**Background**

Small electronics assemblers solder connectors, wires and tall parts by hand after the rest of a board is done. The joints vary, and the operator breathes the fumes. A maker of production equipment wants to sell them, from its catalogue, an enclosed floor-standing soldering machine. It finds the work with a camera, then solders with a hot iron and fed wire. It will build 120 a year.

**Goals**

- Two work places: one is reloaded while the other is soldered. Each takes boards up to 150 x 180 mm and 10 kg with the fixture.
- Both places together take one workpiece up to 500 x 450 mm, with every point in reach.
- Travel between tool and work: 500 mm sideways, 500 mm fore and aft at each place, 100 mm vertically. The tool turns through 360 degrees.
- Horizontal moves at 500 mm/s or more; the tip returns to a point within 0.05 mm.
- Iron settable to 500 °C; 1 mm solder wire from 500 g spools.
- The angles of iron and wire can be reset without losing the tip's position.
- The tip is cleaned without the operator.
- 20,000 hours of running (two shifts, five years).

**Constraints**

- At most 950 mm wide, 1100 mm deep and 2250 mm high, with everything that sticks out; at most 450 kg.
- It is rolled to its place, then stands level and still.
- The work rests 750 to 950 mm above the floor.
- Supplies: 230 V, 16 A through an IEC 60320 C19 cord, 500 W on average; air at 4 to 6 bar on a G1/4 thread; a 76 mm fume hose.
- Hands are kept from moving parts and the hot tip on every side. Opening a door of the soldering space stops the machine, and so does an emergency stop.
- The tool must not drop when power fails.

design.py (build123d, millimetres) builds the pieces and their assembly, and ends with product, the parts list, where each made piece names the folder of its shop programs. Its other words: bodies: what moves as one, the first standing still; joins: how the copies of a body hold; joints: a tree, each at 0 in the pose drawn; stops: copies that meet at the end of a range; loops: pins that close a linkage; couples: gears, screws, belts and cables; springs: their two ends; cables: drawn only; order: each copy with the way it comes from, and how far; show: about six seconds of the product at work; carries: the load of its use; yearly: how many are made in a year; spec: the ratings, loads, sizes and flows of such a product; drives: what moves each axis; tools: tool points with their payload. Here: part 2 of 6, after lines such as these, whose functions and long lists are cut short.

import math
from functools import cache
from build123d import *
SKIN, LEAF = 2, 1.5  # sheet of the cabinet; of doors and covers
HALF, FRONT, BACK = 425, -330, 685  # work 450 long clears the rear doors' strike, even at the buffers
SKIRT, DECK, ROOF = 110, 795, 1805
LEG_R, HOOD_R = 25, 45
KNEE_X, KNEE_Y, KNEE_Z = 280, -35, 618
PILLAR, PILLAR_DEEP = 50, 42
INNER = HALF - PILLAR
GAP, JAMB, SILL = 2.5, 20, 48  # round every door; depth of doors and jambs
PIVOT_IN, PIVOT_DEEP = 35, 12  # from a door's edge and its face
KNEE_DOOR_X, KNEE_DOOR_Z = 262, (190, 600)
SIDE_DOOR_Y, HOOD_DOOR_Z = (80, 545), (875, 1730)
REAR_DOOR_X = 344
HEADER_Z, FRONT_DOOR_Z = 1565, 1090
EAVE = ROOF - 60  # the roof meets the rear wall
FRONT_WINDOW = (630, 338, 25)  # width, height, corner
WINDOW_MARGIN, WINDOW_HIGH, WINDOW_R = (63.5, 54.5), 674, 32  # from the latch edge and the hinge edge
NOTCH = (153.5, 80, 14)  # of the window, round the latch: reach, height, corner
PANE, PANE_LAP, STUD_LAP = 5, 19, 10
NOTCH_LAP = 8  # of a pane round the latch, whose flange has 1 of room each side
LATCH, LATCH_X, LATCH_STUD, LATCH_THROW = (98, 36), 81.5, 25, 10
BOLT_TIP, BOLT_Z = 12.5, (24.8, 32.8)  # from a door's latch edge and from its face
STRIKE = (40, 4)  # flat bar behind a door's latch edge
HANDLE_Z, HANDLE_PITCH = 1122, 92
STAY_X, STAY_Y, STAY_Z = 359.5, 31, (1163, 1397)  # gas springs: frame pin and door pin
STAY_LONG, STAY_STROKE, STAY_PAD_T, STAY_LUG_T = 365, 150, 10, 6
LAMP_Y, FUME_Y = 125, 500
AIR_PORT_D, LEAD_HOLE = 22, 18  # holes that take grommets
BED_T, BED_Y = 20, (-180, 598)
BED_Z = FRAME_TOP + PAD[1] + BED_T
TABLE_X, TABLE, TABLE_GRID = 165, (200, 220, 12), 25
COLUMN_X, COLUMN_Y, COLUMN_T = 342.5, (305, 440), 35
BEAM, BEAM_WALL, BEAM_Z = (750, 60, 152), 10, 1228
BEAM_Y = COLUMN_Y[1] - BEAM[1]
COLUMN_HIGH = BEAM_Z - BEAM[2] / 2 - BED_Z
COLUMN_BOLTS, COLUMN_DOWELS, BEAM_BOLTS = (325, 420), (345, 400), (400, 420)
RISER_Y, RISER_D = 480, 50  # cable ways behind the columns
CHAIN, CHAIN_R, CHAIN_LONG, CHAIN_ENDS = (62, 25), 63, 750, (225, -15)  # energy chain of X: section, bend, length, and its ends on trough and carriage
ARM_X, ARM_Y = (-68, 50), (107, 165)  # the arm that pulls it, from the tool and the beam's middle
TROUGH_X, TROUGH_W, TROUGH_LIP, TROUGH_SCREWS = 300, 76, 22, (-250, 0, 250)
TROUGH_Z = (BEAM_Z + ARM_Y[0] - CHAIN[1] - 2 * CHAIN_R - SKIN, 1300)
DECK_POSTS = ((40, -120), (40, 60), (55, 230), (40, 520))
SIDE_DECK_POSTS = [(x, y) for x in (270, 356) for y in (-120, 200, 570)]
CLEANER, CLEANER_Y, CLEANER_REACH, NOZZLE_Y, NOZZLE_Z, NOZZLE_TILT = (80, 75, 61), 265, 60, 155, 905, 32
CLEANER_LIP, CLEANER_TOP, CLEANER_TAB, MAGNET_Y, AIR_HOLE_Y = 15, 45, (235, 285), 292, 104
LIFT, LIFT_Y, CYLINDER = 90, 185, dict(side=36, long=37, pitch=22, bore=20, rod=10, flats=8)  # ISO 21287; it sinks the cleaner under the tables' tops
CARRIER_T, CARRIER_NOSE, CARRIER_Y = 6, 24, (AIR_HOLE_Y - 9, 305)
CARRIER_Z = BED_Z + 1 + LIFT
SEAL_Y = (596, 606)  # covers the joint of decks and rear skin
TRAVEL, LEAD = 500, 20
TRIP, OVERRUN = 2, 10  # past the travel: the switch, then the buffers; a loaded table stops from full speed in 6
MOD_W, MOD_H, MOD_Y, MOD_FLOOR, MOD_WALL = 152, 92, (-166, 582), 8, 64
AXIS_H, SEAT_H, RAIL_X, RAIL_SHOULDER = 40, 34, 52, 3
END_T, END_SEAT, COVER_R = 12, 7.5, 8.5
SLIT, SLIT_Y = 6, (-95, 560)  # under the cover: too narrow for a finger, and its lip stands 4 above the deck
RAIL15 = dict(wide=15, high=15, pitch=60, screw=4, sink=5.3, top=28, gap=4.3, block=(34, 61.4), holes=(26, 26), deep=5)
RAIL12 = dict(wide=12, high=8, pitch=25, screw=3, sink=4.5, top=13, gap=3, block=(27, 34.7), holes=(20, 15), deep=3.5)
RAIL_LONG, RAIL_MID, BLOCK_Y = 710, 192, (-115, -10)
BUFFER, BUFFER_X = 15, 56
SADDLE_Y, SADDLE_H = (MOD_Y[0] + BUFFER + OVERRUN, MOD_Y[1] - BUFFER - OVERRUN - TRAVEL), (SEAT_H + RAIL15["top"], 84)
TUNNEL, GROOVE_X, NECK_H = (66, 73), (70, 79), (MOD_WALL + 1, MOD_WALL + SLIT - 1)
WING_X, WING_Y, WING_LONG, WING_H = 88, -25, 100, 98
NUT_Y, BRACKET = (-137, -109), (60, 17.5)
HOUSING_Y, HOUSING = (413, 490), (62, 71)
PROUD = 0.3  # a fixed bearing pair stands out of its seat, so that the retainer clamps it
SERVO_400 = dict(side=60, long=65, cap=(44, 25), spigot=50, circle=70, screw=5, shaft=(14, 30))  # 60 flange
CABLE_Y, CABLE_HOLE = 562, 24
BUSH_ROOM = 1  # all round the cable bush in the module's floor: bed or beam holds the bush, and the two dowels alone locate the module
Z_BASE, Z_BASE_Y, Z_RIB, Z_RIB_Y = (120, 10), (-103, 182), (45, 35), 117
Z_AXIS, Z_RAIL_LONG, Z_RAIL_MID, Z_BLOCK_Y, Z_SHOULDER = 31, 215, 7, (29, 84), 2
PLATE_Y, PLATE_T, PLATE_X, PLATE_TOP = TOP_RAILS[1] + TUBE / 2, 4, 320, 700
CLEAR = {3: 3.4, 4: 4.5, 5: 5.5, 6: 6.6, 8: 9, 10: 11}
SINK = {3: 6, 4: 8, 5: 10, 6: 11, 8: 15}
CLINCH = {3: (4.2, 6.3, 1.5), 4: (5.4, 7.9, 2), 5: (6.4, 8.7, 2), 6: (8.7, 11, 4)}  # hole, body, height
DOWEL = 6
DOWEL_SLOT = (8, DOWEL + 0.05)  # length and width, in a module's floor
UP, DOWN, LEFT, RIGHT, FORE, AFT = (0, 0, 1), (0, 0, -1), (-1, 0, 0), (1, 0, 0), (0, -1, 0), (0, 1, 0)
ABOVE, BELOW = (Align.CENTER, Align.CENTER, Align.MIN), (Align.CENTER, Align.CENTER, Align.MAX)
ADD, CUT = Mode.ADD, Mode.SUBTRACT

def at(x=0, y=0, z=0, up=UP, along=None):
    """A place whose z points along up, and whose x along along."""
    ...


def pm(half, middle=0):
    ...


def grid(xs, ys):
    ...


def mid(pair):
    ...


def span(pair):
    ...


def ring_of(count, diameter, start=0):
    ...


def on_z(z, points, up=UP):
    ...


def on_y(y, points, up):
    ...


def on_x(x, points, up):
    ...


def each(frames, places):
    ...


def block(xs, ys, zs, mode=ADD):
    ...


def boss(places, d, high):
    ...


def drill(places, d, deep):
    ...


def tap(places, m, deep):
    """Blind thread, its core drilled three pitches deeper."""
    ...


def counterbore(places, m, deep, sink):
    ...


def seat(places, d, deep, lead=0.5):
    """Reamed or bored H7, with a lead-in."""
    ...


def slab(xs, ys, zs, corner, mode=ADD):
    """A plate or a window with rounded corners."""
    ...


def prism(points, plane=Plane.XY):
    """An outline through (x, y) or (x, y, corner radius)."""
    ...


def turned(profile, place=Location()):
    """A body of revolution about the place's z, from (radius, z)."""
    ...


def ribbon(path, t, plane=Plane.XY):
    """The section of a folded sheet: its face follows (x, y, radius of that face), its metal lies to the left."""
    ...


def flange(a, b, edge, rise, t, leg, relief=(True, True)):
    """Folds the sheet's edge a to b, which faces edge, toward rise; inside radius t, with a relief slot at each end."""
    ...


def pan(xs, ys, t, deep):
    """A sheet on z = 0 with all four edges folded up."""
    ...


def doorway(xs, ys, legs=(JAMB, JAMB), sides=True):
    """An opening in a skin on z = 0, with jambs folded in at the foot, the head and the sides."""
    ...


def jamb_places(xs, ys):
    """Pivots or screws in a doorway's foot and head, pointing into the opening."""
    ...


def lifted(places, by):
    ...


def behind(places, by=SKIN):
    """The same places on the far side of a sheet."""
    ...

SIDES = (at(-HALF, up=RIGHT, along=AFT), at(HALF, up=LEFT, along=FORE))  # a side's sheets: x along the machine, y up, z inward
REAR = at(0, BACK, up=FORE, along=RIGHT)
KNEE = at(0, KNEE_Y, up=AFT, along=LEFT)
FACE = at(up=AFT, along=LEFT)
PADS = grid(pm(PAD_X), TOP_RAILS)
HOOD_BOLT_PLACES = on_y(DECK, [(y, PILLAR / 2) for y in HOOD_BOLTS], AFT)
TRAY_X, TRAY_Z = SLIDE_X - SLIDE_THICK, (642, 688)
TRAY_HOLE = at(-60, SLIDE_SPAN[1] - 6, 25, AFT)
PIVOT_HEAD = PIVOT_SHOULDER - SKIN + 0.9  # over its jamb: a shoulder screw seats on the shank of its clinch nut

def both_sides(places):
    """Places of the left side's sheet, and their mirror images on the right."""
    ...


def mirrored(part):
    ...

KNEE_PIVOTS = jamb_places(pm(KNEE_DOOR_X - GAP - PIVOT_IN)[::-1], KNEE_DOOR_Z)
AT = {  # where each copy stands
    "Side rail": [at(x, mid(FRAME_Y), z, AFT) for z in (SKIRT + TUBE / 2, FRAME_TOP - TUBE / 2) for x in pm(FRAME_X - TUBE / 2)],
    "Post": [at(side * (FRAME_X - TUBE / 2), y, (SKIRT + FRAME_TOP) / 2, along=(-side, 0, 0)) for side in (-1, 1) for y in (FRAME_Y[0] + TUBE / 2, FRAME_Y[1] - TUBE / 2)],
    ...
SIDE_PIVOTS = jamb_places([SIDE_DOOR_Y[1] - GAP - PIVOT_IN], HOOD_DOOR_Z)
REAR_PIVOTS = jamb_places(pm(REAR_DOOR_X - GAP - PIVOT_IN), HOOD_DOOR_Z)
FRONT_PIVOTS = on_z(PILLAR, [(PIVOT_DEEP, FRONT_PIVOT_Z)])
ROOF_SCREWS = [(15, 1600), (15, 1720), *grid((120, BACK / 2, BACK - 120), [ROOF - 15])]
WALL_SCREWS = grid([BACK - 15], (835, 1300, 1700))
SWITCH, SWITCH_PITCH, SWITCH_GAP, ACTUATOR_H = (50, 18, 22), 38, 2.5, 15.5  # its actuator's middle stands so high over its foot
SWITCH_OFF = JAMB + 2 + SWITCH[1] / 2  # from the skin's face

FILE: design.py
SIDE_SWITCH = at(200, HOOD_DOOR_Z[0], SWITCH_OFF, AFT)
REAR_SWITCHES = [at(x, HOOD_DOOR_Z[1], SWITCH_OFF, FORE) for x in pm(70)]
FRONT_SWITCH = at(SWITCH_OFF, FRONT_DOOR_Z + 30, PILLAR, along=AFT)
SWITCH_HOLES = on_z(0, grid(pm(SWITCH_PITCH / 2), [0]))
SWITCHES = both_sides([SIDE_SWITCH]) + each([REAR], REAR_SWITCHES) + [SIDES[0] * FRONT_SWITCH]
LAMP_SCREWS, FUME_SCREWS = ring_of(3, 30, 90), ring_of(4, 96, 45)
DOOR_HIGH = span(HOOD_DOOR_Z) - 2 * GAP
SIDE_DOOR_W, REAR_DOOR_W, KNEE_DOOR_W = span(SIDE_DOOR_Y) - 2 * GAP, REAR_DOOR_X - 1.5 * GAP, KNEE_DOOR_X - 1.5 * GAP
# A door's place: the middle of its latch edge, x toward the hinge, z inward
SIDE_DOORS = [at(side * HALF, SIDE_DOOR_Y[0] + GAP, mid(HOOD_DOOR_Z), (-side, 0, 0), AFT) for side in (-1, 1)]
REAR_DOORS = [at(side * GAP / 2, BACK, mid(HOOD_DOOR_Z), FORE, (side, 0, 0)) for side in (-1, 1)]
KNEE_DOORS = [at(side * GAP / 2, KNEE_Y, mid(KNEE_DOOR_Z), AFT, (side, 0, 0)) for side in (-1, 1)]
DOORS = SIDE_DOORS + REAR_DOORS + KNEE_DOORS
FRONT_DOOR = FACE * Pos(0, (FRONT_DOOR_Z + HEADER_Z - GAP) / 2, 0)
FRONT_DOOR_HALF = (INNER - GAP, (HEADER_Z - GAP - FRONT_DOOR_Z) / 2)
FRONT_STUDS = grid([k * (FRONT_WINDOW[0] / 2 + STUD_LAP) for k in (-1, -1 / 3, 1 / 3, 1)], pm(FRONT_WINDOW[1] / 2 + STUD_LAP)) + grid(pm(FRONT_WINDOW[0] / 2 + STUD_LAP), [0])
HANDLE_SCREWS = grid(pm(HANDLE_PITCH / 2), [HANDLE_Z - FRONT_DOOR.position.Z])
LATCH_STUDS = list(zip(pm(30, LATCH_X), pm(LATCH_STUD)))
PIVOTS = both_sides(SIDE_PIVOTS) + each([REAR], REAR_PIVOTS) + each([KNEE], KNEE_PIVOTS) + both_sides(FRONT_PIVOTS)
STAY_PINS = [at(side * (INNER - STAY_PAD_T), STAY_Y, z, (-side, 0, 0)) for z in STAY_Z for side in (-1, 1)]
STAYS = [at(x, STAY_Y, STAY_Z[1], DOWN) for x in pm(STAY_X)]


def pane_studs(wide):
    xs, top = (WINDOW_MARGIN[0] - STUD_LAP, wide - WINDOW_MARGIN[1] + STUD_LAP), WINDOW_HIGH / 2 + STUD_LAP
    return grid(xs, [k * top for k in (-1, -1 / 3, 1 / 3, 1)]) + grid([mid(xs)], pm(top))


def actuator_place(switch, door):
    """On the door's inner face, square before its switch."""
    inward = Plane(door).z_dir
    return at(*((switch * Pos(0, 0, ACTUATOR_H)).position - inward * (SWITCH_OFF - LEAF)), tuple(inward), tuple(Plane(switch).x_dir))


ACTUATORS = [actuator_place(switch, door) for switch, door in zip(SWITCHES, [*DOORS[:4], FRONT_DOOR])]
STUDS = each(SIDE_DOORS, on_z(LEAF, pane_studs(SIDE_DOOR_W))) + each(REAR_DOORS, on_z(LEAF, pane_studs(REAR_DOOR_W))) + each([FRONT_DOOR], on_z(LEAF, FRONT_STUDS))


@cache
def make_left_hood_side():
    with BuildPart() as side:
        extrude(prism([(0, DECK), (BACK, DECK), (BACK, ROOF, HOOD_R), (0, ROOF, HOOD_R)]), amount=SKIN)
        flange((3 * SKIN, DECK, 0), (BACK - 3 * SKIN, DECK, 0), FORE, UP, SKIN, PILLAR - 2 * SKIN)
        doorway(SIDE_DOOR_Y, HOOD_DOOR_Z, (SILL, JAMB))
        drill(lifted(HOOD_BOLT_PLACES, SKIN), CLEAR[6], SKIN)
        drill(SIDE_PIVOTS, CLINCH[5][0], SKIN)
        drill(each([SIDE_SWITCH], SWITCH_HOLES), CLINCH[4][0], SKIN)
    return side.part


@cache
def make_right_hood_side():
    return mirrored(make_left_hood_side())


def hood_rim():
    """The band round a hood side, with a flange on each straight."""
    extrude(ribbon([(BACK, DECK), (BACK, ROOF, HOOD_R), (0, ROOF, HOOD_R), (0, DECK)], SKIN, Plane.XY.offset(SKIN)), amount=PILLAR - SKIN)
    for y, rise in ((0, RIGHT), (BACK, LEFT)):
        flange((y, DECK, PILLAR), (y, ROOF - HOOD_R - 8, PILLAR), UP, rise, SKIN, PILLAR_DEEP, (False, True))
    flange((HOOD_R + 8, ROOF, PILLAR), (BACK - HOOD_R - 8, ROOF, PILLAR), UP, FORE, SKIN, PILLAR_DEEP)
    drill(on_z(PILLAR, ROOF_SCREWS + WALL_SCREWS) + FRONT_PIVOTS, CLINCH[5][0], SKIN)


@cache
def make_left_hood_rim():
    with BuildPart() as rim:
        hood_rim()
        drill(each([FRONT_SWITCH], SWITCH_HOLES), CLINCH[4][0], SKIN)
    return rim.part


@cache
def make_right_hood_rim():
    with BuildPart() as rim:
        hood_rim()
    return mirrored(rim.part)


@cache
def make_roof():
    """Header and roof: x along the machine, y up, z across."""
    with BuildPart() as roof:
        path = [(BACK, EAVE), (BACK, ROOF, HOOD_R), (0, ROOF, HOOD_R), (0, HEADER_Z, 2 * SKIN), (JAMB, HEADER_Z)]
        extrude(ribbon(path, SKIN), amount=INNER, both=True)
        for z, edge in zip(pm(INNER), (DOWN, UP)):
            flange((0, HEADER_Z + 12, z), (0, ROOF - HOOD_R - 8, z), edge, RIGHT, SKIN, 25)
            flange((HOOD_R + 8, ROOF, z), (BACK - HOOD_R - 8, ROOF, z), edge, FORE, SKIN, 25)
            drill(on_z(z, ROOF_SCREWS, edge), CLEAR[5], SKIN)
        drill([at(LAMP_Y, ROOF, 0, AFT)], LEAD_HOLE, SKIN)
        drill(on_y(ROOF, [(LAMP_Y + y, x) for x, y in LAMP_SCREWS], AFT), CLEAR[4], SKIN)
        drill([at(FUME_Y, ROOF, 0, AFT)], 72, SKIN)
        drill(on_y(ROOF, [(FUME_Y + y, x) for x, y in FUME_SCREWS], AFT), CLINCH[4][0], SKIN)
    return roof.part


@cache
def make_hood_back():
    with BuildPart() as wall:
        block(pm(INNER), (DECK, EAVE), (0, SKIN))
        for x, edge in zip(pm(INNER), (LEFT, RIGHT)):
            flange((x, DECK, 0), (x, EAVE, 0), edge, UP, SKIN, 25, (False, False))
            drill(on_x(x, [(z, BACK - y) for y, z in WALL_SCREWS], edge), CLEAR[5], SKIN)
        doorway(pm(REAR_DOOR_X), HOOD_DOOR_Z, (JAMB, SILL), sides=False)
        drill(REAR_PIVOTS, CLINCH[5][0], SKIN)
        drill(each(REAR_SWITCHES, SWITCH_HOLES), CLINCH[4][0], SKIN)
    return wall.part


@cache
def make_hood_strike():
    with BuildPart() as bar:
        Box(STRIKE[0], span(HOOD_DOOR_Z) + 2 * SKIN, STRIKE[1], align=ABOVE)
    return bar.part


def door_leaf(wide, high):
    pan((0, wide), pm(high / 2), LEAF, JAMB)
    drill(lifted(jamb_places([wide - PIVOT_IN], pm(high / 2)), LEAF), 6.3, LEAF)
    slab(pm(LATCH[0] / 2 + 0.3, LATCH_X), pm(LATCH[1] / 2 + 0.3), (0, LEAF), 1.5, CUT)


def notched(wide, lap, corner, notch_lap, notch_corner):
    """A window's outline, grown by lap."""
    near, far, top = WINDOW_MARGIN[0] - lap, wide - WINDOW_MARGIN[1] + lap, WINDOW_HIGH / 2 + lap
    half = [(far, top, corner), (near, top, corner), (near, NOTCH[1] / 2 - notch_lap, notch_corner), (NOTCH[0] - notch_lap, NOTCH[1] / 2 - notch_lap, notch_corner)]
    return prism(half + [(x, -y, r) for x, y, r in half[::-1]])


def glazed_door(wide):
    door_leaf(wide, DOOR_HIGH)
    extrude(notched(wide, 0, WINDOW_R, 0, NOTCH[2]), amount=LEAF, mode=CUT)


def door_pane(wide):
    extrude(notched(wide, PANE_LAP, 6, NOTCH_LAP, 6), amount=PANE)
    drill(on_z(PANE, pane_studs(wide)), 7, PANE)


@cache
def make_side_door():
    with BuildPart() as door:
        glazed_door(SIDE_DOOR_W)
    return door.part


@cache
def make_rear_door():
    with BuildPart() as door:
        glazed_door(REAR_DOOR_W)
    return door.part


@cache
def make_knee_door():
    with BuildPart() as door:
        door_leaf(KNEE_DOOR_W, span(KNEE_DOOR_Z) - 2 * GAP)
    return door.part


@cache
def make_front_door():
    wide, high = FRONT_DOOR_HALF
    with BuildPart() as door:
        pan(pm(wide), pm(high), LEAF, JAMB)
        slab(pm(FRONT_WINDOW[0] / 2), pm(FRONT_WINDOW[1] / 2), (0, LEAF), FRONT_WINDOW[2], CUT)
        drill([at(side * wide, high - PIVOT_IN, PIVOT_DEEP, (side, 0, 0)) for side in (-1, 1)], 6.3, LEAF)
        drill(on_z(LEAF, HANDLE_SCREWS), CLEAR[5], LEAF)
    return door.part


@cache
def make_side_pane():
    with BuildPart() as pane:
        door_pane(SIDE_DOOR_W)
    return pane.part


@cache
def make_rear_pane():
    with BuildPart() as pane:
        door_pane(REAR_DOOR_W)
    return pane.part


@cache
def make_front_pane():
    with BuildPart() as pane:
        slab(pm(FRONT_WINDOW[0] / 2 + PANE_LAP), pm(FRONT_WINDOW[1] / 2 + PANE_LAP), (0, PANE), 6)
        drill(on_z(PANE, FRONT_STUDS), 7, PANE)
    return pane.part


@cache
def make_stay_pad():
    """Carries a gas spring's lower pin; the shut door meets its front edge."""
    with BuildPart() as pad:
        slab(pm(STAY_Y - JAMB), pm(14), (-STAY_PAD_T, 0), 2)
        drill([at()], 5, STAY_PAD_T)
    return pad.part


@cache
def make_stay_lug():
    with BuildPart() as lug:
        slab((4 - STAY_Y, 9), pm(12), (-STAY_LUG_T, 0), 3)
        drill([at()], 5, STAY_LUG_T)
    return lug.part


def stay_eye(z):
    boss([at(-3, 0, z, RIGHT)], 12, 6)
    drill([at(3, 0, z, RIGHT)], 6.15, 6)


@cache
def make_stay_tube():
    with BuildPart() as spring:
        turned([(0, 5), (2.5, 5), (2.5, 16), (7.5, 16), (7.5, 196), (3.05, 196), (3.05, 186), (6, 186), (6, 20), (0, 20)])
        stay_eye(0)
    return spring.part


@cache
def make_stay_rod():
    shut = span(STAY_Z)
    piston = 186 - (STAY_LONG - shut)
    with BuildPart() as rod:
        turned([(0, piston - 8), (5.95, piston - 8), (5.95, piston), (3, piston), (3, shut - 16), (2.5, shut - 16), (2.5, shut - 5), (0, shut - 5)])
        stay_eye(shut)
    return rod.part


@cache
def make_handle():
    """z points into the door."""
    half = HANDLE_PITCH / 2
    with BuildPart() as handle:
        bow = [(-half - 10, 0), (-half - 8, -32, 10), (half + 8, -32, 10), (half + 10, 0), (half - 8, 0), (half - 10, -22, 6), (10 - half, -22, 6), (8 - half, 0)]
        extrude(prism(bow, Plane.XZ), amount=10.5, both=True)
        drill(on_z(0, grid(pm(half), [0])), 5, 13)
    return handle.part


@cache
def make_latch():
    """Flush slam latch, in its door's coordinates."""
    xs = pm(LATCH[0] / 2, LATCH_X)
    with BuildPart() as latch:
        slab(xs, pm(LATCH[1] / 2), (-2, 36), 1.5)
        slab(pm(LATCH[0] / 2 + 4, LATCH_X), pm(LATCH_STUD + 6), (LEAF, LEAF + PANE), 3)
        block(pm(0.6, xs[1] - 24), pm(LATCH[1] / 2), (-2, -1), CUT)  # between button and lever
        drill(on_z(LEAF + PANE, LATCH_STUDS), 6, PANE)
        block((xs[0], 75 + LATCH_THROW), pm(6.1), pm(span(BOLT_Z) / 2 + 0.1, mid(BOLT_Z)), CUT)
        block((60, 68 + LATCH_THROW), pm(9.1), pm(span(BOLT_Z) / 2 + 0.1, mid(BOLT_Z)), CUT)
    return latch.part


@cache
def make_latch_bolt():
    """The strike pushes it back by its 45 degree bevel."""
    (face, back), bevel = BOLT_Z, span(BOLT_Z) - 0.5
    with BuildPart() as bolt:
        extrude(prism([(BOLT_TIP, face), (75, face), (75, back), (BOLT_TIP + bevel, back), (BOLT_TIP, back - bevel)], Plane.XZ), amount=6, both=True)
        block((60, 68), pm(9), BOLT_Z)
    return bolt.part


@cache
def make_door_switch():
    with BuildPart() as switch:
        block(pm(SWITCH[0] / 2), pm(SWITCH[1] / 2), (0, 6))
        block(pm(SWITCH[0] / 2 - 12), pm(SWITCH[1] / 2), (0, SWITCH[2]))
        drill(lifted(SWITCH_HOLES, 6), CLEAR[4], 6)
    return switch.part


@cache
def make_door_actuator():
    with BuildPart() as actuator:
        block(pm(SWITCH[0] / 2), pm(SWITCH[1] / 2), (0, PANE))
        block(pm(SWITCH[0] / 2 - 12), pm(SWITCH[1] / 2), (0, SWITCH_OFF - SWITCH[1] / 2 - SWITCH_GAP - LEAF))
        drill(lifted(SWITCH_HOLES, PANE), 6, PANE)
    return actuator.part


@cache
def make_lamp_base():
    with BuildPart() as base:
        turned([(4, 3), (12.2, 3), (12.2, 0), (21, 0), (21, 10), (15, 14), (15, 28), (23, 74), (4, 74)])
        drill(on_z(0, LAMP_SCREWS, DOWN), 4, 8)
    return base.part


@cache
def make_lamp():
    with BuildPart() as lamp:
        turned([(0, 74), (24, 74), (24, 211, 5), (0, 211)])
    return lamp.part


@cache
def make_fume_spigot():  # takes 76 hose
    with BuildPart() as spigot:
        turned([(36.5, 0), (55, 0), (55, 2), (38, 2), (38, 35), (36.5, 35)])
        drill(on_z(2, FUME_SCREWS), CLEAR[4], 2)
    return spigot.part


AT |= {
    "Left hood side": [SIDES[0]],
    "Right hood side": [SIDES[1]],
    "Left hood rim": [SIDES[0]],
    "Right hood rim": [SIDES[1]],
    "Hood strike": [at(side * (HALF - JAMB), SIDE_DOOR_Y[0], mid(HOOD_DOOR_Z) + SKIN, (-side, 0, 0)) for side in (-1, 1)] + [REAR * Pos(0, mid(HOOD_DOOR_Z) - SKIN, JAMB)],
    "Stay pad": STAY_PINS[:2],
    "Rim nut": both_sides(behind(on_z(PILLAR, ROOF_SCREWS + WALL_SCREWS) + FRONT_PIVOTS)),
    "Side pivot nut": both_sides(behind(SIDE_PIVOTS)),
    "Hood bolt": both_sides(lifted(HOOD_BOLT_PLACES, SKIN)),
    "Hood back": [REAR],
    "Rear pivot nut": each([REAR], behind(REAR_PIVOTS)),
    "Hood back screw": both_sides(on_z(PILLAR + SKIN, WALL_SCREWS)),
    "Roof": [at(up=RIGHT, along=AFT)],
    "Roof screw": both_sides(on_z(PILLAR + SKIN, ROOF_SCREWS)),
    "Lamp base": [at(0, LAMP_Y, ROOF)],
    "Lamp": [at(0, LAMP_Y, ROOF)],
    "Lamp screw": each([at(0, LAMP_Y, ROOF - SKIN)], on_z(0, LAMP_SCREWS, DOWN)),
    "Fume spigot": [at(0, FUME_Y, ROOF)],
    "Spigot nut": each([at(0, FUME_Y, ROOF - SKIN)], on_z(0, FUME_SCREWS, DOWN)),
    "Spigot screw": each([at(0, FUME_Y, ROOF + 2)], on_z(0, FUME_SCREWS)),
    "Door switch": SWITCHES,
    "Switch nut": each(SWITCHES, behind(SWITCH_HOLES)),
    "Door switch screw": each(SWITCHES, lifted(SWITCH_HOLES, 6)),
    "Door actuator": ACTUATORS,
    "Actuator stud": each(ACTUATORS, SWITCH_HOLES),
    "Actuator nut": each(ACTUATORS, lifted(SWITCH_HOLES, PANE)),
    "Side door": SIDE_DOORS,
    "Rear door": REAR_DOORS,
    "Knee door": KNEE_DOORS,
    "Front door": [FRONT_DOOR],
    "Side pane": lifted(SIDE_DOORS, LEAF),
    "Rear pane": lifted(REAR_DOORS, LEAF),
    "Front pane": lifted([FRONT_DOOR], LEAF),
    "Pane stud": STUDS,
    "Pane nut": lifted(STUDS, PANE),
    "Latch": DOORS[:4],
    "Knee latch": DOORS[4:],
    "Latch bolt": DOORS,
    "Latch stud": each(DOORS, on_z(LEAF, LATCH_STUDS)),
    "Latch nut": each(DOORS, on_z(LEAF + PANE, LATCH_STUDS)),
    "Pivot washer": PIVOTS[0::2],
    "Thin pivot washer": PIVOTS[1::2],
    "Pivot screw": lifted(PIVOTS, PIVOT_HEAD),
    "Handle": [FACE * Pos(0, HANDLE_Z, 0)],
    "Handle screw": each([FRONT_DOOR], on_z(LEAF, HANDLE_SCREWS)),
    "Stay lug": STAY_PINS[2:],
    "Stay tube": STAYS,
    "Stay rod": STAYS,
    "Stay washer": STAY_PINS,
    "Stay pin": lifted(STAY_PINS, 8.6),
}


# ================= Linear modules: Y1, Y2 and X =================
HOME_X = -TRAVEL / 2
Y_MODULES = [at(x, 0, BED_Z) for x in pm(TABLE_X)]
X_MODULE = at(HOME_X - WING_Y, BEAM_Y, BEAM_Z, FORE, DOWN)
MODULES = Y_MODULES + [X_MODULE]
SPINDLE = at(0, HOUSING_Y[0], AXIS_H, AFT)  # on the fixed bearings' face, z toward the motor
MOD_SCREWS, MOD_DOWELS = grid(pm(29), (-62, 140, 340, CABLE_Y)), grid([0], (40, 300))
END_SCREWS, END_DOWELS = grid(pm(66), [SEAT_H - 7]) + grid(pm(25), [MOD_FLOOR / 2]), grid(pm(RAIL_X), [SEAT_H - 6])
BUFFER_HOLES = grid(pm(BUFFER_X), [mid(SADDLE_H)])
CAP_SCREWS, COVER_SCREWS = grid(pm(41), [72]), pm(55)
ENDS = [at(0, MOD_Y[0], 0), at(0, MOD_Y[1], 0, along=LEFT)]  # end blocks lie on the -y side of these
HOUSING_SCREWS, HOUSING_DOWELS = grid(pm(24.5), pm(17, HOUSING_Y[0] + 36)), grid(pm(24.5), [HOUSING_Y[0] + 36])
COUPLING_Z = 26
RETAINER_SCREWS, RETAINER_T = grid(pm(17), pm(17)), 4
NUT_SCREWS = [(x, y) for x, y in ring_of(12, 42) if 10 < abs(y) < 11]  # 30 degrees off the flange's long axis
BRACKET_SCREWS = grid(pm(23), pm(7, mid(NUT_Y)))
WING_SCREWS, WING_DOWELS = grid(pm(WING_X), pm(35)), grid(pm(WING_X), [0])
SENSOR_SCREW, SENSOR_SPOT, SENSOR_END, SENSOR_GAP = at(0, 8, 4), 9, 13, 1.5
SENSOR_X = 22  # clear of the ball nut's flange
SENSORS = [at(SENSOR_X, NUT_Y[0] - TRIP + SENSOR_SPOT, MOD_FLOOR), at(SENSOR_X, NUT_Y[1] + TRAVEL + TRIP - SENSOR_SPOT, MOD_FLOOR, along=LEFT)]  # the nut bracket trips them
BLOCKS = grid(pm(RAIL_X), BLOCK_Y)


def rail_holes(rail, long):
    count = int((long - 12) // rail["pitch"]) + 1
    return [(k - (count - 1) / 2) * rail["pitch"] for k in range(count)]


def block_holes(rail, blocks=((0, 0),)):
    return [(x + u, y + v) for x, y in blocks for u, v in grid(pm(rail["holes"][0] / 2), pm(rail["holes"][1] / 2))]


def motor_holes(servo):
    return ring_of(4 if servo["side"] > 50 else 2, servo["circle"], 45)


RAIL_SCREWS = grid(pm(RAIL_X), [RAIL_MID + y for y in rail_holes(RAIL15, RAIL_LONG)])


def rail_section(rail, play):
    w, h = rail["wide"] / 2 + play, rail["high"]
    half = [(w, -play), (w, 0.45 * h), (w - 0.13 * h, 0.58 * h), (w - 0.13 * h, 0.68 * h), (w, 0.8 * h), (w, h + play)]
    return prism(half + [(-x, z) for x, z in half[::-1]], Plane.XZ)


def profile_rail(rail, long):
    with BuildPart() as bar:
        extrude(rail_section(rail, 0), amount=long / 2, both=True)
        places = grid([0], rail_holes(rail, long))
        if rail["sink"]:
            counterbore(on_z(rail["high"], places), rail["screw"], rail["high"], rail["sink"])
        else:
            drill(on_z(0, places, DOWN), rail["screw"], 4.5)  # tapped from below
    return bar.part


def rail_block(rail):
    wide, long = rail["block"]
    with BuildPart() as carriage:
        block(pm(wide / 2), pm(0.33 * long), (rail["gap"], rail["top"]))
        block(pm(wide / 2 - 0.5), pm(long / 2), (rail["gap"], rail["top"] - 0.5))  # end caps and wipers
        extrude(rail_section(rail, 0.05), amount=long / 2, both=True, mode=CUT)
        drill(on_z(rail["top"], block_holes(rail)), rail["screw"], rail["deep"])
    return carriage.part


@cache
def make_rail():
    return profile_rail(RAIL15, RAIL_LONG)


@cache
def make_rail_block():
    return rail_block(RAIL15)


def module_section(stock=0):
    """Outline and voids of the extrusion, as (x, height). Rail seats, their shoulders and the floor carry the stock, and are milled together."""
    edge, top, shoulder = MOD_W / 2, SEAT_H + stock, RAIL_X - RAIL15["wide"] / 2 + stock
    half = [(edge, 0), (edge, MOD_WALL), (edge - 5, MOD_WALL), (edge - 5, SEAT_H - 2), (RAIL_X + 9, SEAT_H - 2), (RAIL_X + 9, top), (shoulder, top),
            (shoulder, SEAT_H + RAIL_SHOULDER), (RAIL_X - 12, SEAT_H + RAIL_SHOULDER), (RAIL_X - 12, MOD_FLOOR + stock)]
    void = [(RAIL_X - 6, 6), (edge - 6, 6), (edge - 6, SEAT_H - 12), (RAIL_X - 6, SEAT_H - 12)]
    return half + [(-x, z) for x, z in half[::-1]], [void, [(-x, z) for x, z in void[::-1]]]


@cache
def make_module_body():
    outline, voids = module_section()
    with BuildPart() as body:
        extrude(prism(outline, Plane.XZ.offset(-MOD_Y[1])), amount=span(MOD_Y))
        for void in voids:
            extrude(prism(void, Plane.XZ.offset(-MOD_Y[1])), amount=span(MOD_Y), mode=CUT)
        drill(on_z(SEAT_H, RAIL_SCREWS), 4, 12)
        drill(on_z(MOD_FLOOR, MOD_SCREWS), CLEAR[6], MOD_FLOOR)
        seat([at(*MOD_DOWELS[1], MOD_FLOOR)], DOWEL + 0.05, MOD_FLOOR, 0.3)  # the dowel near the fixed bearings places the module
        with BuildSketch():  # the other only aligns it, in a slot
            with Locations(MOD_DOWELS[0]):
                SlotOverall(*DOWEL_SLOT, rotation=90)
        extrude(amount=MOD_FLOOR, mode=CUT)
        drill(on_z(MOD_FLOOR, HOUSING_SCREWS), 5, MOD_FLOOR)
        seat(on_z(MOD_FLOOR, HOUSING_DOWELS), DOWEL, MOD_FLOOR, 0.3)
        seat(on_y(MOD_Y[0], END_DOWELS, FORE), DOWEL, 7, 0.3)
        drill(each(SENSORS, [at(0, 8)]), 3, MOD_FLOOR)
        drill([at(0, CABLE_Y, MOD_FLOOR)], CABLE_HOLE + 2 * BUSH_ROOM, MOD_FLOOR)
        tap(on_y(MOD_Y[0], END_SCREWS, FORE) + on_y(MOD_Y[1], END_SCREWS, AFT), 4, 10)
    return body.part

@cache
def make_end_block():
    half, top = MOD_W / 2 - LEAF, MOD_H - LEAF
    with BuildPart() as end:
        extrude(prism([(-half, 0), (half, 0), (half, top, COVER_R - LEAF), (-half, top, COVER_R - LEAF)], Plane.XZ), amount=END_T)
        seat([at(0, 0, AXIS_H, AFT)], 26, 9)  # 6000 bearing, free to float
        drill([at(0, 0, AXIS_H, AFT)], 22, END_T)
        drill(on_y(-END_T, END_SCREWS, FORE), CLEAR[4], END_T)
        drill(on_y(-END_T, END_SCREWS[:2], FORE), SINK[4], END_T - END_SEAT)
        for x, _ in END_SCREWS[2:]:  # the lower heads lie in notches
            extrude(prism([(x - 5, 0), (x + 5, 0), (x + 5, 9, 4.5), (x - 5, 9, 4.5)], Plane.XZ.offset(END_SEAT)), amount=END_T - END_SEAT, mode=CUT)
        seat(on_y(0, END_DOWELS, AFT), DOWEL + 0.05, 7, 0.3)
        drill(on_y(0, BUFFER_HOLES, AFT), 4, END_T)
        tap(on_y(-END_T, CAP_SCREWS, FORE) + on_z(top, grid(COVER_SCREWS, [-END_T / 2])), 3, 7)
    return end.part


@cache
def make_end_cap():
    with BuildPart() as cap:
        extrude(prism([(-MOD_W / 2, 0), (MOD_W / 2, 0), (MOD_W / 2, MOD_H, COVER_R), (-MOD_W / 2, MOD_H, COVER_R)], Plane.XZ), amount=SKIN)
        drill(on_y(0, CAP_SCREWS, AFT), CLEAR[3], SKIN)
    return cap.part


@cache
def make_module_cover():
    hem = MOD_WALL + 0.3
    path = [(MOD_W / 2, hem), (MOD_W / 2, MOD_H, COVER_R), (-MOD_W / 2, MOD_H, COVER_R), (-MOD_W / 2, hem)]
    with BuildPart() as cover:
        extrude(ribbon(path, LEAF, Plane.XZ.offset(-MOD_Y[1] - END_T)), amount=span(MOD_Y) + 2 * END_T)
        block(pm(MOD_W / 2), SLIT_Y, (MOD_WALL, MOD_WALL + SLIT), CUT)
        drill(on_z(MOD_H, grid(COVER_SCREWS, (MOD_Y[0] - END_T / 2, MOD_Y[1] + END_T / 2))), CLEAR[3], LEAF)
    return cover.part


@cache
def make_drive_housing():
    motor = SPINDLE * Pos(0, 0, span(HOUSING_Y))
    with BuildPart() as housing:
        block(pm(HOUSING[0] / 2), (HOUSING_Y[0] + PROUD, HOUSING_Y[1]), (MOD_FLOOR, HOUSING[1]))
        seat(behind([SPINDLE], -PROUD), 28, 16 - PROUD)  # two 7001 bearings
        drill([motor], 24, span(HOUSING_Y))
        drill([motor], 36, span(HOUSING_Y) - 23)
        seat([motor], SERVO_400["spigot"], 4)
        slab(pm(11), pm(20, HOUSING_Y[0] + COUPLING_Z + 20), (AXIS_H + 10, HOUSING[1]), 6, CUT)  # key way to the coupling
        tap(each([motor], on_z(0, motor_holes(SERVO_400))), 5, 11)
        tap(each([SPINDLE], on_z(PROUD, RETAINER_SCREWS, DOWN)), 4, 9)
        counterbore(on_z(HOUSING[1], HOUSING_SCREWS), 5, HOUSING[1], 40)
        seat(on_z(MOD_FLOOR, HOUSING_DOWELS, DOWN), DOWEL + 0.05, 7, 0.3)
    return housing.part


@cache
def make_retainer():
    with BuildPart() as plate:
        slab(pm(HOUSING[0] / 2), pm(24), (-RETAINER_T, 0), 3)
        drill([at()], 23, RETAINER_T)
        drill(on_z(0, RETAINER_SCREWS), CLEAR[4], RETAINER_T)
    return plate.part


@cache
def make_nut_bracket():
    with BuildPart() as bracket:
        block(pm(BRACKET[0] / 2), NUT_Y, (BRACKET[1], TUNNEL[1]))
        seat([at(0, NUT_Y[0], AXIS_H, FORE)], 32, span(NUT_Y))
        tap(on_y(NUT_Y[0], [(x, AXIS_H + y) for x, y in NUT_SCREWS], FORE), 4, 12)
        tap(on_z(TUNNEL[1], BRACKET_SCREWS), 5, 12)
    return bracket.part


@cache
def make_saddle():
    """Bridges the motor; its wings reach up round the cover."""
    ys = pm(WING_LONG / 2, WING_Y)
    with BuildPart() as saddle:
        half = [(GROOVE_X[0], SADDLE_Y[0]), (GROOVE_X[0], ys[0], 8.5), (WING_X + 10, ys[0]), (WING_X + 10, ys[1]), (GROOVE_X[0], ys[1], 8.5), (GROOVE_X[0], SADDLE_Y[1])]
        extrude(prism(half + [(-p[0], *p[1:]) for p in half[::-1]], Plane.XY.offset(SADDLE_H[0])), amount=WING_H - SADDLE_H[0])
        block(pm(GROOVE_X[1]), SADDLE_Y, (SADDLE_H[1], WING_H), CUT)
        for side in (-1, 1):
            block([side * x for x in GROOVE_X], SADDLE_Y, (NECK_H[1], WING_H), CUT)
            block((side * GROOVE_X[0], side * (WING_X + 10)), SADDLE_Y, (SADDLE_H[0], NECK_H[0]), CUT)
        block(pm(TUNNEL[0] / 2), SADDLE_Y, (SADDLE_H[0], TUNNEL[1]), CUT)
        counterbore(on_z(SADDLE_H[1], block_holes(RAIL15, BLOCKS)), 4, span(SADDLE_H), 10)
        counterbore(on_z(SADDLE_H[1], BRACKET_SCREWS), 5, span(SADDLE_H), 5.5)
        drill(on_z(SADDLE_H[1], MOD_SCREWS[0::4]), 12, span(SADDLE_H))  # way for the driver and the screw
        tap(on_z(WING_H, [(x, WING_Y + y) for x, y in WING_SCREWS]), 6, 13)
        seat(on_z(WING_H, [(x, WING_Y + y) for x, y in WING_DOWELS]), DOWEL, 10, 0.3)
    return saddle.part


@cache
def make_ball_screw():
    """z = 0 at the fixed bearings' shoulder."""
    far = MOD_Y[0] - HOUSING_Y[0]
    with BuildPart() as screw:
        turned([(0, far - 11), (4.5, far - 11), (5, far - 10.5), (5, far - 9.1), (4.8, far - 9.1), (4.8, far - 8), (5, far - 8), (5, far), (7.2, far), (8, far + 1),
                (8, 0), (6, 0), (6, COUPLING_Z), (5, COUPLING_Z), (5, 41.5), (4.5, 42), (0, 42)])
    return screw.part


def ball_nut(screw, body, long, flange, flats, thick, holes):
    """The flange seats on z = 0; the body lies above it."""
    with BuildPart() as nut:
        boss([at(z=-thick)], flange, thick)
        block(pm(flange), pm(flats / 2), (-thick, 0), Mode.INTERSECT)
        turned([(0, 0), (body / 2 - 0.02, 0), (body / 2 - 0.02, long - 0.8), (body / 2 - 0.8, long), (0, long)])
        drill([at(z=long)], screw + 0.4, long + thick)
        drill(on_z(0, holes), CLEAR[4], thick)
    return nut.part


@cache
def make_ball_nut():
    return ball_nut(16, 32, span(NUT_Y), 53, 38, 10, NUT_SCREWS)


@cache
def make_lock_nut(m, outside, high):
    with BuildPart() as nut:
        turned([(m / 2, 0), (m / 2 + 0.12 * outside, 0), (m / 2 + 0.12 * outside, 1), (outside / 2, 1), (outside / 2, high), (m / 2, high)])
        with PolarLocations(outside / 2, 4):
            Box(3, 3, 3 * high, mode=CUT)
    return nut.part


@cache
def make_coupling(outside, long, near, far):
    """Disc coupling with two slit clamp hubs."""
    r, hub = outside / 2, 0.4 * long
    with BuildPart() as coupling:
        turned([(near / 2, 0), (r, 0), (r, hub), (r - 2, hub), (r - 2, long - hub), (r, long - hub), (r, long), (far / 2, long), (far / 2, long / 2), (near / 2, long / 2)])
        for z in (hub / 2, long - hub / 2):
            block(pm(0.5), (0, r), pm(hub / 2, z), CUT)
            drill([at(r, 0.68 * r, z, RIGHT)], 0.18 * outside, 0.7 * r)
    return coupling.part


def servo_case(servo):
    """The flange seats on z = 0; the body and its encoder lie below."""
    half, corner = servo["side"] / 2, servo["circle"] / math.sqrt(8)
    with BuildPart() as case:
        slab(pm(half), pm(half), (-servo["long"], 0), 4)
        for x, y in ring_of(4, servo["circle"] + 4, 45):  # room for the screws
            block(pm(half - corner + 1.5, x), pm(half - corner + 1.5, y), (-servo["long"], -8), CUT)
        slab(pm(servo["cap"][0] / 2), pm(servo["cap"][0] / 2), (-servo["long"] - servo["cap"][1], -servo["long"]), 8)
        boss([at()], servo["spigot"] - 0.03, 2.5)
        drill(on_z(0, motor_holes(servo)), CLEAR[servo["screw"]], 8)
        drill([at(z=2.5)], servo["shaft"][0] + 0.1, 12.5)
        drill([at(z=-10)], 0.55 * servo["side"], servo["long"] - 20)
    return case.part


def servo_rotor(servo):
    r, core, low = servo["shaft"][0] / 2, 0.275 * servo["side"] - 0.3, 10.1 - servo["long"]
    with BuildPart() as rotor:
        turned([(0, low), (core, low), (core, -10.1), (r, -10.1), (r, servo["shaft"][1] - 0.5), (r - 0.5, servo["shaft"][1]), (0, servo["shaft"][1])])
    return rotor.part


@cache
def make_servo():
    return servo_case(SERVO_400)


@cache
def make_servo_rotor():
    return servo_rotor(SERVO_400)


@cache
def make_sensor():
    """Flat inductive switch, sold to sense at its top or at its end."""
    with BuildPart() as sensor:
        block(pm(5), (-SENSOR_END, 3), (0, 8))
        block(pm(5), (3, 13), (0, 4))
        drill([SENSOR_SCREW], CLEAR[3], 4)
    return sensor.part


TABLE_HOLES = grid([TABLE_GRID * k for k in range(-3, 4)], [TABLE_GRID * (k + 0.5) for k in range(-4, 4)])
TABLES = each(Y_MODULES, [at(0, WING_Y, WING_H)])


@cache
def make_table():
    wide, long, t = TABLE
    with BuildPart() as table:
        slab(pm(wide / 2), pm(long / 2), (0, t), 5)
        drill(on_z(t, TABLE_HOLES), 5, t)
        counterbore(on_z(t, WING_SCREWS), 6, t, 6.5)
        seat(on_z(t, WING_DOWELS), DOWEL + 0.05, t, 0.3)
        seat(on_z(t, grid([0], pm(long / 2 - 10))), DOWEL, t, 0.3)  # 6 H7 for fixtures
    return table.part


MOTOR_AT = SPINDLE * at(z=span(HOUSING_Y), up=DOWN)
AT |= {
    "Module body": MODULES,
    "Rail": each(MODULES, on_z(SEAT_H, grid(pm(RAIL_X), [RAIL_MID]))),
    "Rail screw": each(MODULES, on_z(SEAT_H + RAIL15["high"] - RAIL15["sink"], RAIL_SCREWS)),
    "Rail block": each(MODULES, on_z(SEAT_H, BLOCKS)),
    "Sensor": each(MODULES, SENSORS),
    "Sensor screw": each(each(MODULES, SENSORS), [SENSOR_SCREW]),
    "Drive housing": MODULES,
    "Housing screw": each(MODULES, on_z(HOUSING[1] - 40, HOUSING_SCREWS)),
    "Housing dowel": each(MODULES, on_z(MOD_FLOOR - 6, HOUSING_DOWELS)),
    "Fixed bearing outer": each(MODULES, [SPINDLE, SPINDLE * Pos(0, 0, 8)]),
    "Fixed bearing inner": each(MODULES, [SPINDLE, SPINDLE * Pos(0, 0, 8)]),
    "Retainer": each(MODULES, [SPINDLE]),
    "Retainer screw": each(each(MODULES, [SPINDLE]), on_z(-RETAINER_T, RETAINER_SCREWS, DOWN)),
    "Ball screw": each(MODULES, [SPINDLE]),
    "Ball nut": each(MODULES, [at(0, NUT_Y[0], AXIS_H, AFT)]),
    "Lock nut": each(MODULES, [SPINDLE * Pos(0, 0, 16)]),
    "Coupling": each(MODULES, [SPINDLE * Pos(0, 0, COUPLING_Z)]),
    "Servo": each(MODULES, [MOTOR_AT]),
    "Servo rotor": each(MODULES, [MOTOR_AT]),
    "Servo screw": each(each(MODULES, [MOTOR_AT]), on_z(-8, motor_holes(SERVO_400), DOWN)),
    "Nut bracket": MODULES,
    "Nut screw": each(MODULES, on_y(NUT_Y[0] - 10, [(x, AXIS_H + y) for x, y in NUT_SCREWS], FORE)),
    "Floating bearing outer": each(MODULES, [at(0, MOD_Y[0], AXIS_H, FORE)]),
    "Floating bearing inner": each(MODULES, [at(0, MOD_Y[0], AXIS_H, FORE)]),
    "Circlip": each(MODULES, [at(0, MOD_Y[0] - 8.05, AXIS_H, FORE)]),
    "End block": each(MODULES, ENDS),
    "End screw": each(each(MODULES, ENDS), on_y(-END_SEAT, END_SCREWS, FORE)),
    "End dowel": each(MODULES, on_y(MOD_Y[0] + 6, END_DOWELS, FORE)),
    "End cap": each(each(MODULES, ENDS), [at(0, -END_T)]),
    "End cap screw": each(each(MODULES, ENDS), on_y(-END_T - SKIN, CAP_SCREWS, FORE)),
    "Buffer": each(each(MODULES, ENDS), on_y(0, BUFFER_HOLES, AFT)),
    "Saddle": MODULES,
    "Block screw": each(MODULES, on_z(SADDLE_H[1] - 10, block_holes(RAIL15, BLOCKS))),
    "Bracket screw": each(MODULES, on_z(SADDLE_H[1] - 5.5, BRACKET_SCREWS)),
    "Wing dowel": each(MODULES, on_z(WING_H - 9, [(x, WING_Y + y) for x, y in WING_DOWELS])),
    "Module dowel": each(MODULES, on_z(-9, MOD_DOWELS)),
    "Module screw": each(MODULES, on_z(MOD_FLOOR, MOD_SCREWS)),
    "Module cover": MODULES,
    "Cover screw": each(each(MODULES, ENDS), on_z(MOD_H, grid(COVER_SCREWS, [-END_T / 2]))),
    "Table": TABLES,
    "Table screw": each(TABLES, on_z(TABLE[2] - 6.5, WING_SCREWS)),
}

# ================= Bed, bridge and tip cleaner =================
DECK_POST_LONG = DECK - SKIN - BED_Z
ALL_DECK_POSTS = [(side * x, y) for posts in (DECK_POSTS, SIDE_DECK_POSTS) for side in (-1, 1) for x, y in posts]
LIFT_SCREWS = grid(pm(CYLINDER["pitch"] / 2), pm(CYLINDER["pitch"] / 2))
BOX_Z = CARRIER_Z + CARRIER_T
CHAIN_SCREWS = grid([32], pm(15))
CHAIN_FIXED = at(CHAIN_ENDS[0], RISER_Y, TROUGH_Z[0] + SKIN)
CHAIN_MOVING = at(HOME_X + CHAIN_ENDS[1], RISER_Y, BEAM_Z + ARM_Y[0], DOWN)
BONDS = [at(-60, 440, BED_Z - BED_T, DOWN, LEFT), at(-305, COLUMN_Y[1], BEAM_Z - 55, AFT)]  # earth lugs, on spots kept free of anodising
HOLDER_HOLES = grid([0], pm(18))
BEAM_MID = BEAM_Y + BEAM[1] / 2
NOZZLE = at(0, NOZZLE_Y, NOZZLE_Z) * Rot(90 - NOZZLE_TILT, 0, 0)  # z from the jet toward its tube


@cache
def make_bed():
    with BuildPart() as bed:
        block(pm(INNER - 1), BED_Y, (-BED_T, 0))
        counterbore(on_z(0, PADS), 8, BED_T, 8.5)
        for x in pm(TABLE_X):
            tap(on_z(0, [(x + u, y) for u, y in MOD_SCREWS]), 6, 13.5)
            seat(on_z(0, [(x + u, y) for u, y in MOD_DOWELS]), DOWEL, 10, 0.3)
            drill([at(x, CABLE_Y)], CABLE_HOLE, BED_T)
        drill(on_z(0, grid(pm(COLUMN_X), COLUMN_BOLTS)), CLEAR[10], BED_T)
        seat(on_z(0, grid(pm(COLUMN_X), COLUMN_DOWELS)), DOWEL, 10, 0.3)
        drill(on_z(0, grid(pm(COLUMN_X), [RISER_Y])), RISER_D, BED_T)
        drill([at(0, AIR_HOLE_Y)], CLEAR[8], BED_T)
        drill([at(0, NOZZLE_Y)], SINK[8], 7)  # the post's screw sinks into it
        drill([at(0, LIFT_Y)], CYLINDER["rod"] + 2, BED_T)
        counterbore(on_z(0, [(x, LIFT_Y + y) for x, y in LIFT_SCREWS]), 5, BED_T, 5.5)
        tap([Pos(0, 0, -BED_Z) * BONDS[0]], 4, 10)
        tap(on_z(0, ALL_DECK_POSTS), 4, 10)
    return bed.part


@cache
def make_column():
    with BuildPart() as column:
        block(pm(COLUMN_T / 2), COLUMN_Y, (0, COLUMN_HIGH))
        tap(on_z(0, grid([0], COLUMN_BOLTS), DOWN), 10, 18)
        seat(on_z(0, grid([0], COLUMN_DOWELS), DOWN), DOWEL + 0.05, 9, 0.3)
        seat([at(0, mid(BEAM_BOLTS), COLUMN_HIGH)], DOWEL, 10, 0.3)
        tap(on_z(COLUMN_HIGH, grid([0], BEAM_BOLTS)), 8, 17)
    return column.part


@cache
def make_beam():
    long, deep, high = BEAM
    on_module = lambda points: on_y(-deep / 2, [(HOME_X - WING_Y + y, x) for x, y in points], FORE)
    with BuildPart() as beam:
        with BuildSketch(Plane.YZ):
            RectangleRounded(deep, high, 2)
            Rectangle(deep - 2 * BEAM_WALL, high - 2 * BEAM_WALL, mode=CUT)
        extrude(amount=long / 2, both=True)
        drill(on_module(MOD_SCREWS), 6, BEAM_WALL)
        seat(on_module(MOD_DOWELS), DOWEL, BEAM_WALL, 0.3)
        drill(on_module([(0, CABLE_Y)]), CABLE_HOLE, deep)
        bolts = grid(pm(COLUMN_X), [y - BEAM_MID for y in BEAM_BOLTS])
        drill(on_z(-high / 2, bolts, DOWN), CLEAR[8], BEAM_WALL)
        seat(on_z(-high / 2, grid(pm(COLUMN_X), [mid(BEAM_BOLTS) - BEAM_MID]), DOWN), DOWEL + 0.05, BEAM_WALL, 0.3)
        drill([Pos(0, -BEAM_MID, -BEAM_Z) * BONDS[1]], 4, BEAM_WALL)
        drill(on_z(high / 2, bolts), 15, BEAM_WALL)  # way for bolt and driver
        drill(on_y(deep / 2, grid(TROUGH_SCREWS, [TROUGH_Z[0] - TROUGH_LIP / 2 - BEAM_Z]), AFT), 5, BEAM_WALL)
    return beam.part


@cache
def make_trough():
    """y = 0 on the beam's back, z = 0 under the floor."""
    with BuildPart() as trough:
        path = [(SKIN, -TROUGH_LIP), (SKIN, 0, SKIN), (TROUGH_W, 0, 2 * SKIN), (TROUGH_W, span(TROUGH_Z))]
        extrude(ribbon(path, SKIN, Plane.YZ), amount=TROUGH_X, both=True)
        drill(on_y(0, grid(TROUGH_SCREWS, [-TROUGH_LIP / 2]), FORE), CLEAR[5], SKIN)
        drill(on_z(SKIN, [(CHAIN_ENDS[0] + x, RISER_Y - COLUMN_Y[1] + y) for x, y in CHAIN_SCREWS]), CLEAR[4], SKIN)
    return trough.part


@cache
def make_chain_end():
    """End link with its foot and a comb for cable ties; the pivot lies over the origin, and the chain leaves toward -x."""
    wide, high = CHAIN
    with BuildPart() as end:
        for y in (6 - wide / 2, wide / 2):
            extrude(prism([(-high / 2, 0, 12), (45, 0), (45, 6), (15, high), (-high / 2, high, 12)], Plane.XZ.offset(-y)), amount=6)
        block((15, 60), pm(wide / 2), (0, 6))
        with Locations((55, 0, 3)):
            with GridLocations(1, 7, 1, 8):
                Box(10, 3, 6, mode=CUT)
        drill(on_z(6, CHAIN_SCREWS), 4, 6)
    return end.part


@cache
def make_conduit_holder(d):
    with BuildPart() as holder:
        block(pm(10), pm(24), (0, 5))
        block(pm(10), pm(13), (0, 28))
        drill([at(10, 0, 15, RIGHT)], d + 0.5, 20)
        drill(on_z(5, HOLDER_HOLES), CLEAR[4], 5)
    return holder.part


def keyhole(rear, room=0):
    """The cleaner's plan: a nose for tube, post and rod, then the box's width."""
    nose, wide, step = CARRIER_NOSE / 2 + room, CLEANER[0] / 2 + room, CLEANER_Y - CLEANER_REACH - room
    half = [(nose, CARRIER_Y[0] - room, 4), (nose, step, 4), (wide, step, 2), (wide, rear + room, 2)]
    return prism(half + [(-x, y, r) for x, y, r in half[::-1]])


@cache
def make_middle_deck():
    with BuildPart() as deck:
        slab(pm(TABLE_X - MOD_W / 2 - 1), BED_Y, (0, SKIN), 2)
        drill(on_z(SKIN, ALL_DECK_POSTS[:2 * len(DECK_POSTS)]), CLEAR[4], SKIN)
        extrude(keyhole(CLEANER_Y + CLEANER[1], 2), amount=SKIN, mode=CUT)
    return deck.part


@cache
def make_side_deck():
    with BuildPart() as deck:
        slab((TABLE_X + MOD_W / 2 + 1, INNER - 1), BED_Y, pm(SKIN / 2), 2)
        slab(pm(COLUMN_T / 2 + 1.5, COLUMN_X), (COLUMN_Y[0] - 1.5, COLUMN_Y[1] + 1.5), pm(SKIN / 2), 1, CUT)
        drill([at(COLUMN_X, RISER_Y, SKIN / 2)], RISER_D, SKIN)
        drill(on_z(SKIN / 2, SIDE_DECK_POSTS), CLEAR[4], SKIN)
    return deck.part


@cache
def make_deck_seal():
    with BuildPart() as seal:
        block(pm(INNER - 3), SEAL_Y, (0, 2))
    return seal.part


LIFT_BORE = (10 - CYLINDER["long"] - LIFT, 20 - CYLINDER["long"])  # from the cylinder's front face


@cache
def make_lift_cylinder():
    """Its front face lies on z = 0."""
    half = CYLINDER["side"] / 2
    with BuildPart() as cylinder:
        slab(pm(half), pm(half), (-CYLINDER["long"] - LIFT, 0), 5)
        drill([at(z=LIFT_BORE[1])], CYLINDER["bore"], span(LIFT_BORE))
        drill([at()], CYLINDER["rod"] + 0.1, -LIFT_BORE[1])
        drill(on_z(0, LIFT_SCREWS), 5, 14)
        boss([at(-half, 0, z, LEFT) for z in LIFT_BORE], 11, 15)  # push-in fittings with throttles
        block(pm(2.5), (half, half + 3), (LIFT_BORE[0], LIFT_BORE[0] + 22))  # reed switch
    return cylinder.part


LIFT_SEAT = CARRIER_Z - BED_Z + BED_T


@cache
def make_lift_rod():
    r, top, piston = CYLINDER["rod"] / 2, LIFT_SEAT + CARRIER_T - 0.5, CYLINDER["bore"] / 2 - 0.05
    with BuildPart() as rod:
        turned([(0, LIFT_BORE[0] + LIFT), (piston, LIFT_BORE[0] + LIFT), (piston, LIFT_BORE[1]), (r, LIFT_BORE[1]), (r, top), (0, top)])
        for side in (-1, 1):  # spanner flats, which key the carrier
            block(pm(r), (side * CYLINDER["flats"] / 2, side * r), (LIFT_SEAT, top), CUT)
        drill([at(z=top)], 6, 12)
    return rod.part


@cache
def make_cleaner_carrier():
    with BuildPart() as carrier:
        extrude(keyhole(CARRIER_Y[1]), amount=CARRIER_T)
        for x in pm(CLEANER[0] / 2):  # the box's tabs drop into these
            block(pm(LEAF + 0.5, x), pm(span(CLEANER_TAB) / 2 + 0.5, mid(CLEANER_TAB)), (0, CARRIER_T), CUT)
        slab(pm(24), (CLEANER_Y - 40, MAGNET_Y - 14), (0, CARRIER_T), 6, CUT)
        with BuildSketch():
            with Locations((0, LIFT_Y)):
                Circle(CYLINDER["rod"] / 2 + 0.1)
                Rectangle(CYLINDER["rod"] + 1, CYLINDER["flats"] + 0.2, mode=Mode.INTERSECT)
        extrude(amount=CARRIER_T, mode=CUT)
        drill(on_z(CARRIER_T, grid([0], (AIR_HOLE_Y, NOZZLE_Y))), CLEAR[6], CARRIER_T)
        drill([at(0, MAGNET_Y, CARRIER_T)], 10.2, CARRIER_T)
    return carrier.part


@cache
def make_catch_box():
    """Lip, floor, back and top; it lifts off its magnet to be emptied. y = 0 at its mouth."""
    wide, deep, high = CLEANER
    with BuildPart() as box:
        path = [(-CLEANER_REACH, CLEANER_LIP), (-CLEANER_REACH, 0, 2 * LEAF), (deep, 0, 2 * LEAF), (deep, high, 2 * LEAF), (deep - CLEANER_TOP, high)]
        extrude(ribbon(path, LEAF, Plane.YZ), amount=wide / 2 - LEAF, both=True)
    return box.part


@cache
def make_catch_cheek():
    """Reaches forward above and below the tip's way in."""
    _, deep, high = CLEANER
    with BuildPart() as cheek:
        outline = [(deep, 0, 2 * LEAF), (deep, high, 2 * LEAF), (-CLEANER_REACH, high, 2), (-CLEANER_REACH, high - 18, 2), (0, high - 18, 3), (0, 20, 3), (-CLEANER_REACH, 20, 2), (-CLEANER_REACH, 0, 2 * LEAF)]
        near, far = (y - CLEANER_Y for y in CLEANER_TAB)
        extrude(prism(outline + [(near, 0), (near, -5, 2), (far, -5, 2), (far, 0)]), amount=LEAF)
    return cheek.part


POST_HIGH = NOZZLE_Z - BOX_Z + 8
NOZZLE_POST = [(0, 0), (5.5, 0), (6, 0.5), (6, POST_HIGH - 0.5), (5.5, POST_HIGH), (0, POST_HIGH)]
AIR_JET = [(0.75, -26), (1.5, -26), (3, -18), (3, 12), (2.3, 12), (2.3, 19), (2.6, 19), (2.1, 24), (1.5, 24), (1.5, -12), (0.75, -12.45)]  # barb for 6 x 4 tube


@cache
def make_nozzle_post():
    with BuildPart() as post:
        turned(NOZZLE_POST)
        tap([at(up=DOWN)], 6, 12)
        drill([Pos(0, -NOZZLE_Y, -BOX_Z) * NOZZLE * Pos(0, 0, 15)], 6.1, 30)
        drill([at(6, 0, NOZZLE_Z - BOX_Z, RIGHT)], 3, 6)
    return post.part


@cache
def make_air_jet():
    with BuildPart() as jet:
        turned(AIR_JET)
    return jet.part


LIFT_AT = at(0, LIFT_Y, BED_Z - BED_T)
AT |= {
    "Bed": [at(z=BED_Z)],
    "Bed bolt": on_z(BED_Z - 8.5, PADS),
    "Bed bush": on_z(BED_Z - BED_T, grid(pm(TABLE_X), [CABLE_Y]), DOWN),
    "Column": on_z(BED_Z, grid(pm(COLUMN_X), [0])),
    "Column dowel": on_z(BED_Z - 9, grid(pm(COLUMN_X), COLUMN_DOWELS)),
    "Column bolt": on_z(BED_Z - BED_T, grid(pm(COLUMN_X), COLUMN_BOLTS), DOWN),
    "Beam": [at(0, BEAM_MID, BEAM_Z)],
    "Beam bolt": on_z(BED_Z + COLUMN_HIGH + BEAM_WALL, grid(pm(COLUMN_X), BEAM_BOLTS)),
    "Beam dowel": on_z(BED_Z + COLUMN_HIGH - 9, grid(pm(COLUMN_X), [mid(BEAM_BOLTS)])),
    "Beam bush": [X_MODULE * at(0, CABLE_Y, -BEAM[1], DOWN)],
    "Trough": [at(0, COLUMN_Y[1], TROUGH_Z[0])],
    "Trough screw": on_y(COLUMN_Y[1] + SKIN, grid(TROUGH_SCREWS, [TROUGH_Z[0] - TROUGH_LIP / 2]), AFT),
    "Chain fixed end": [CHAIN_FIXED],
    "Chain moving end": [CHAIN_MOVING],
    "Chain screw": each([CHAIN_FIXED], on_z(-SKIN, CHAIN_SCREWS, DOWN)) + each([CHAIN_MOVING], on_z(-PLATE_T, CHAIN_SCREWS, DOWN)),
    "Deck post": on_z(BED_Z, ALL_DECK_POSTS),
    "Middle deck": [at(z=DECK - SKIN)],
    "Side deck": [at(0, 0, DECK - SKIN / 2, (0, 0, side), (side, 0, 0)) for side in (-1, 1)],
    "Deck grommet": on_z(DECK, grid(pm(COLUMN_X), [RISER_Y])),
    "Lead grommet": [at(0, LAMP_Y, ROOF), Pos(0, 0, TRAY_Z[0]) * TRAY_HOLE],
    "Deck screw": on_z(DECK, ALL_DECK_POSTS),
    "Deck seal": [at(z=DECK)],
    "Lift cylinder": [LIFT_AT],
    "Lift rod": [LIFT_AT],
    "Cylinder screw": each([LIFT_AT], on_z(BED_T - 5.5, LIFT_SCREWS)),
    "Cleaner carrier": [at(z=CARRIER_Z)],
    "Carrier washer": [at(0, LIFT_Y, BOX_Z)],
    "Carrier screw": [at(0, LIFT_Y, BOX_Z + 1.6)],
    "Box magnet": [at(0, MAGNET_Y, BOX_Z, DOWN)],
    "Catch box": [at(0, CLEANER_Y, BOX_Z)],
    "Catch cheek": [at(x, CLEANER_Y, BOX_Z, RIGHT) for x in pm((CLEANER[0] - LEAF) / 2, -LEAF / 2)],
    "Nozzle post": [at(0, NOZZLE_Y, BOX_Z)],
    "Nozzle post screw": [at(0, NOZZLE_Y, CARRIER_Z, DOWN)],
    "Air jet": [NOZZLE],
    "Jet set screw": [at(7, NOZZLE_Y, NOZZLE_Z, RIGHT)],
}

# ================= Z axis, on the X saddle
CARRIAGE = at(HOME_X, BEAM_Y - WING_H, BEAM_Z, FORE)
Z_SPINDLE = at(0, Z_RIB_Y, Z_AXIS, AFT)
Z_BLOCK_LONG = Z_BASE_Y[1] - Z_RIB_Y
Z_MOTOR_AT = Z_SPINDLE * at(z=Z_BLOCK_LONG, up=DOWN)
Z_BASE_SCREWS, Z_BASE_DOWELS = [(y, x) for x, y in WING_SCREWS], [(y, x) for x, y in WING_DOWELS]
Z_RAIL_SCREWS = grid(pm(RAIL_X), [Z_RAIL_MID + y for y in rail_holes(RAIL12, Z_RAIL_LONG)])
Z_BLOCKS = grid(pm(RAIL_X), Z_BLOCK_Y)
Z_DRIVE_SCREWS, Z_DRIVE_DOWELS, Z_RETAINER_SCREWS = grid(pm(21), pm(11, 151)), grid(pm(21), [151]), grid(pm(14), pm(14))
Z_NUT_SCREWS = [(x, y) for x, y in ring_of(12, 32) if 7 < abs(y) < 9]
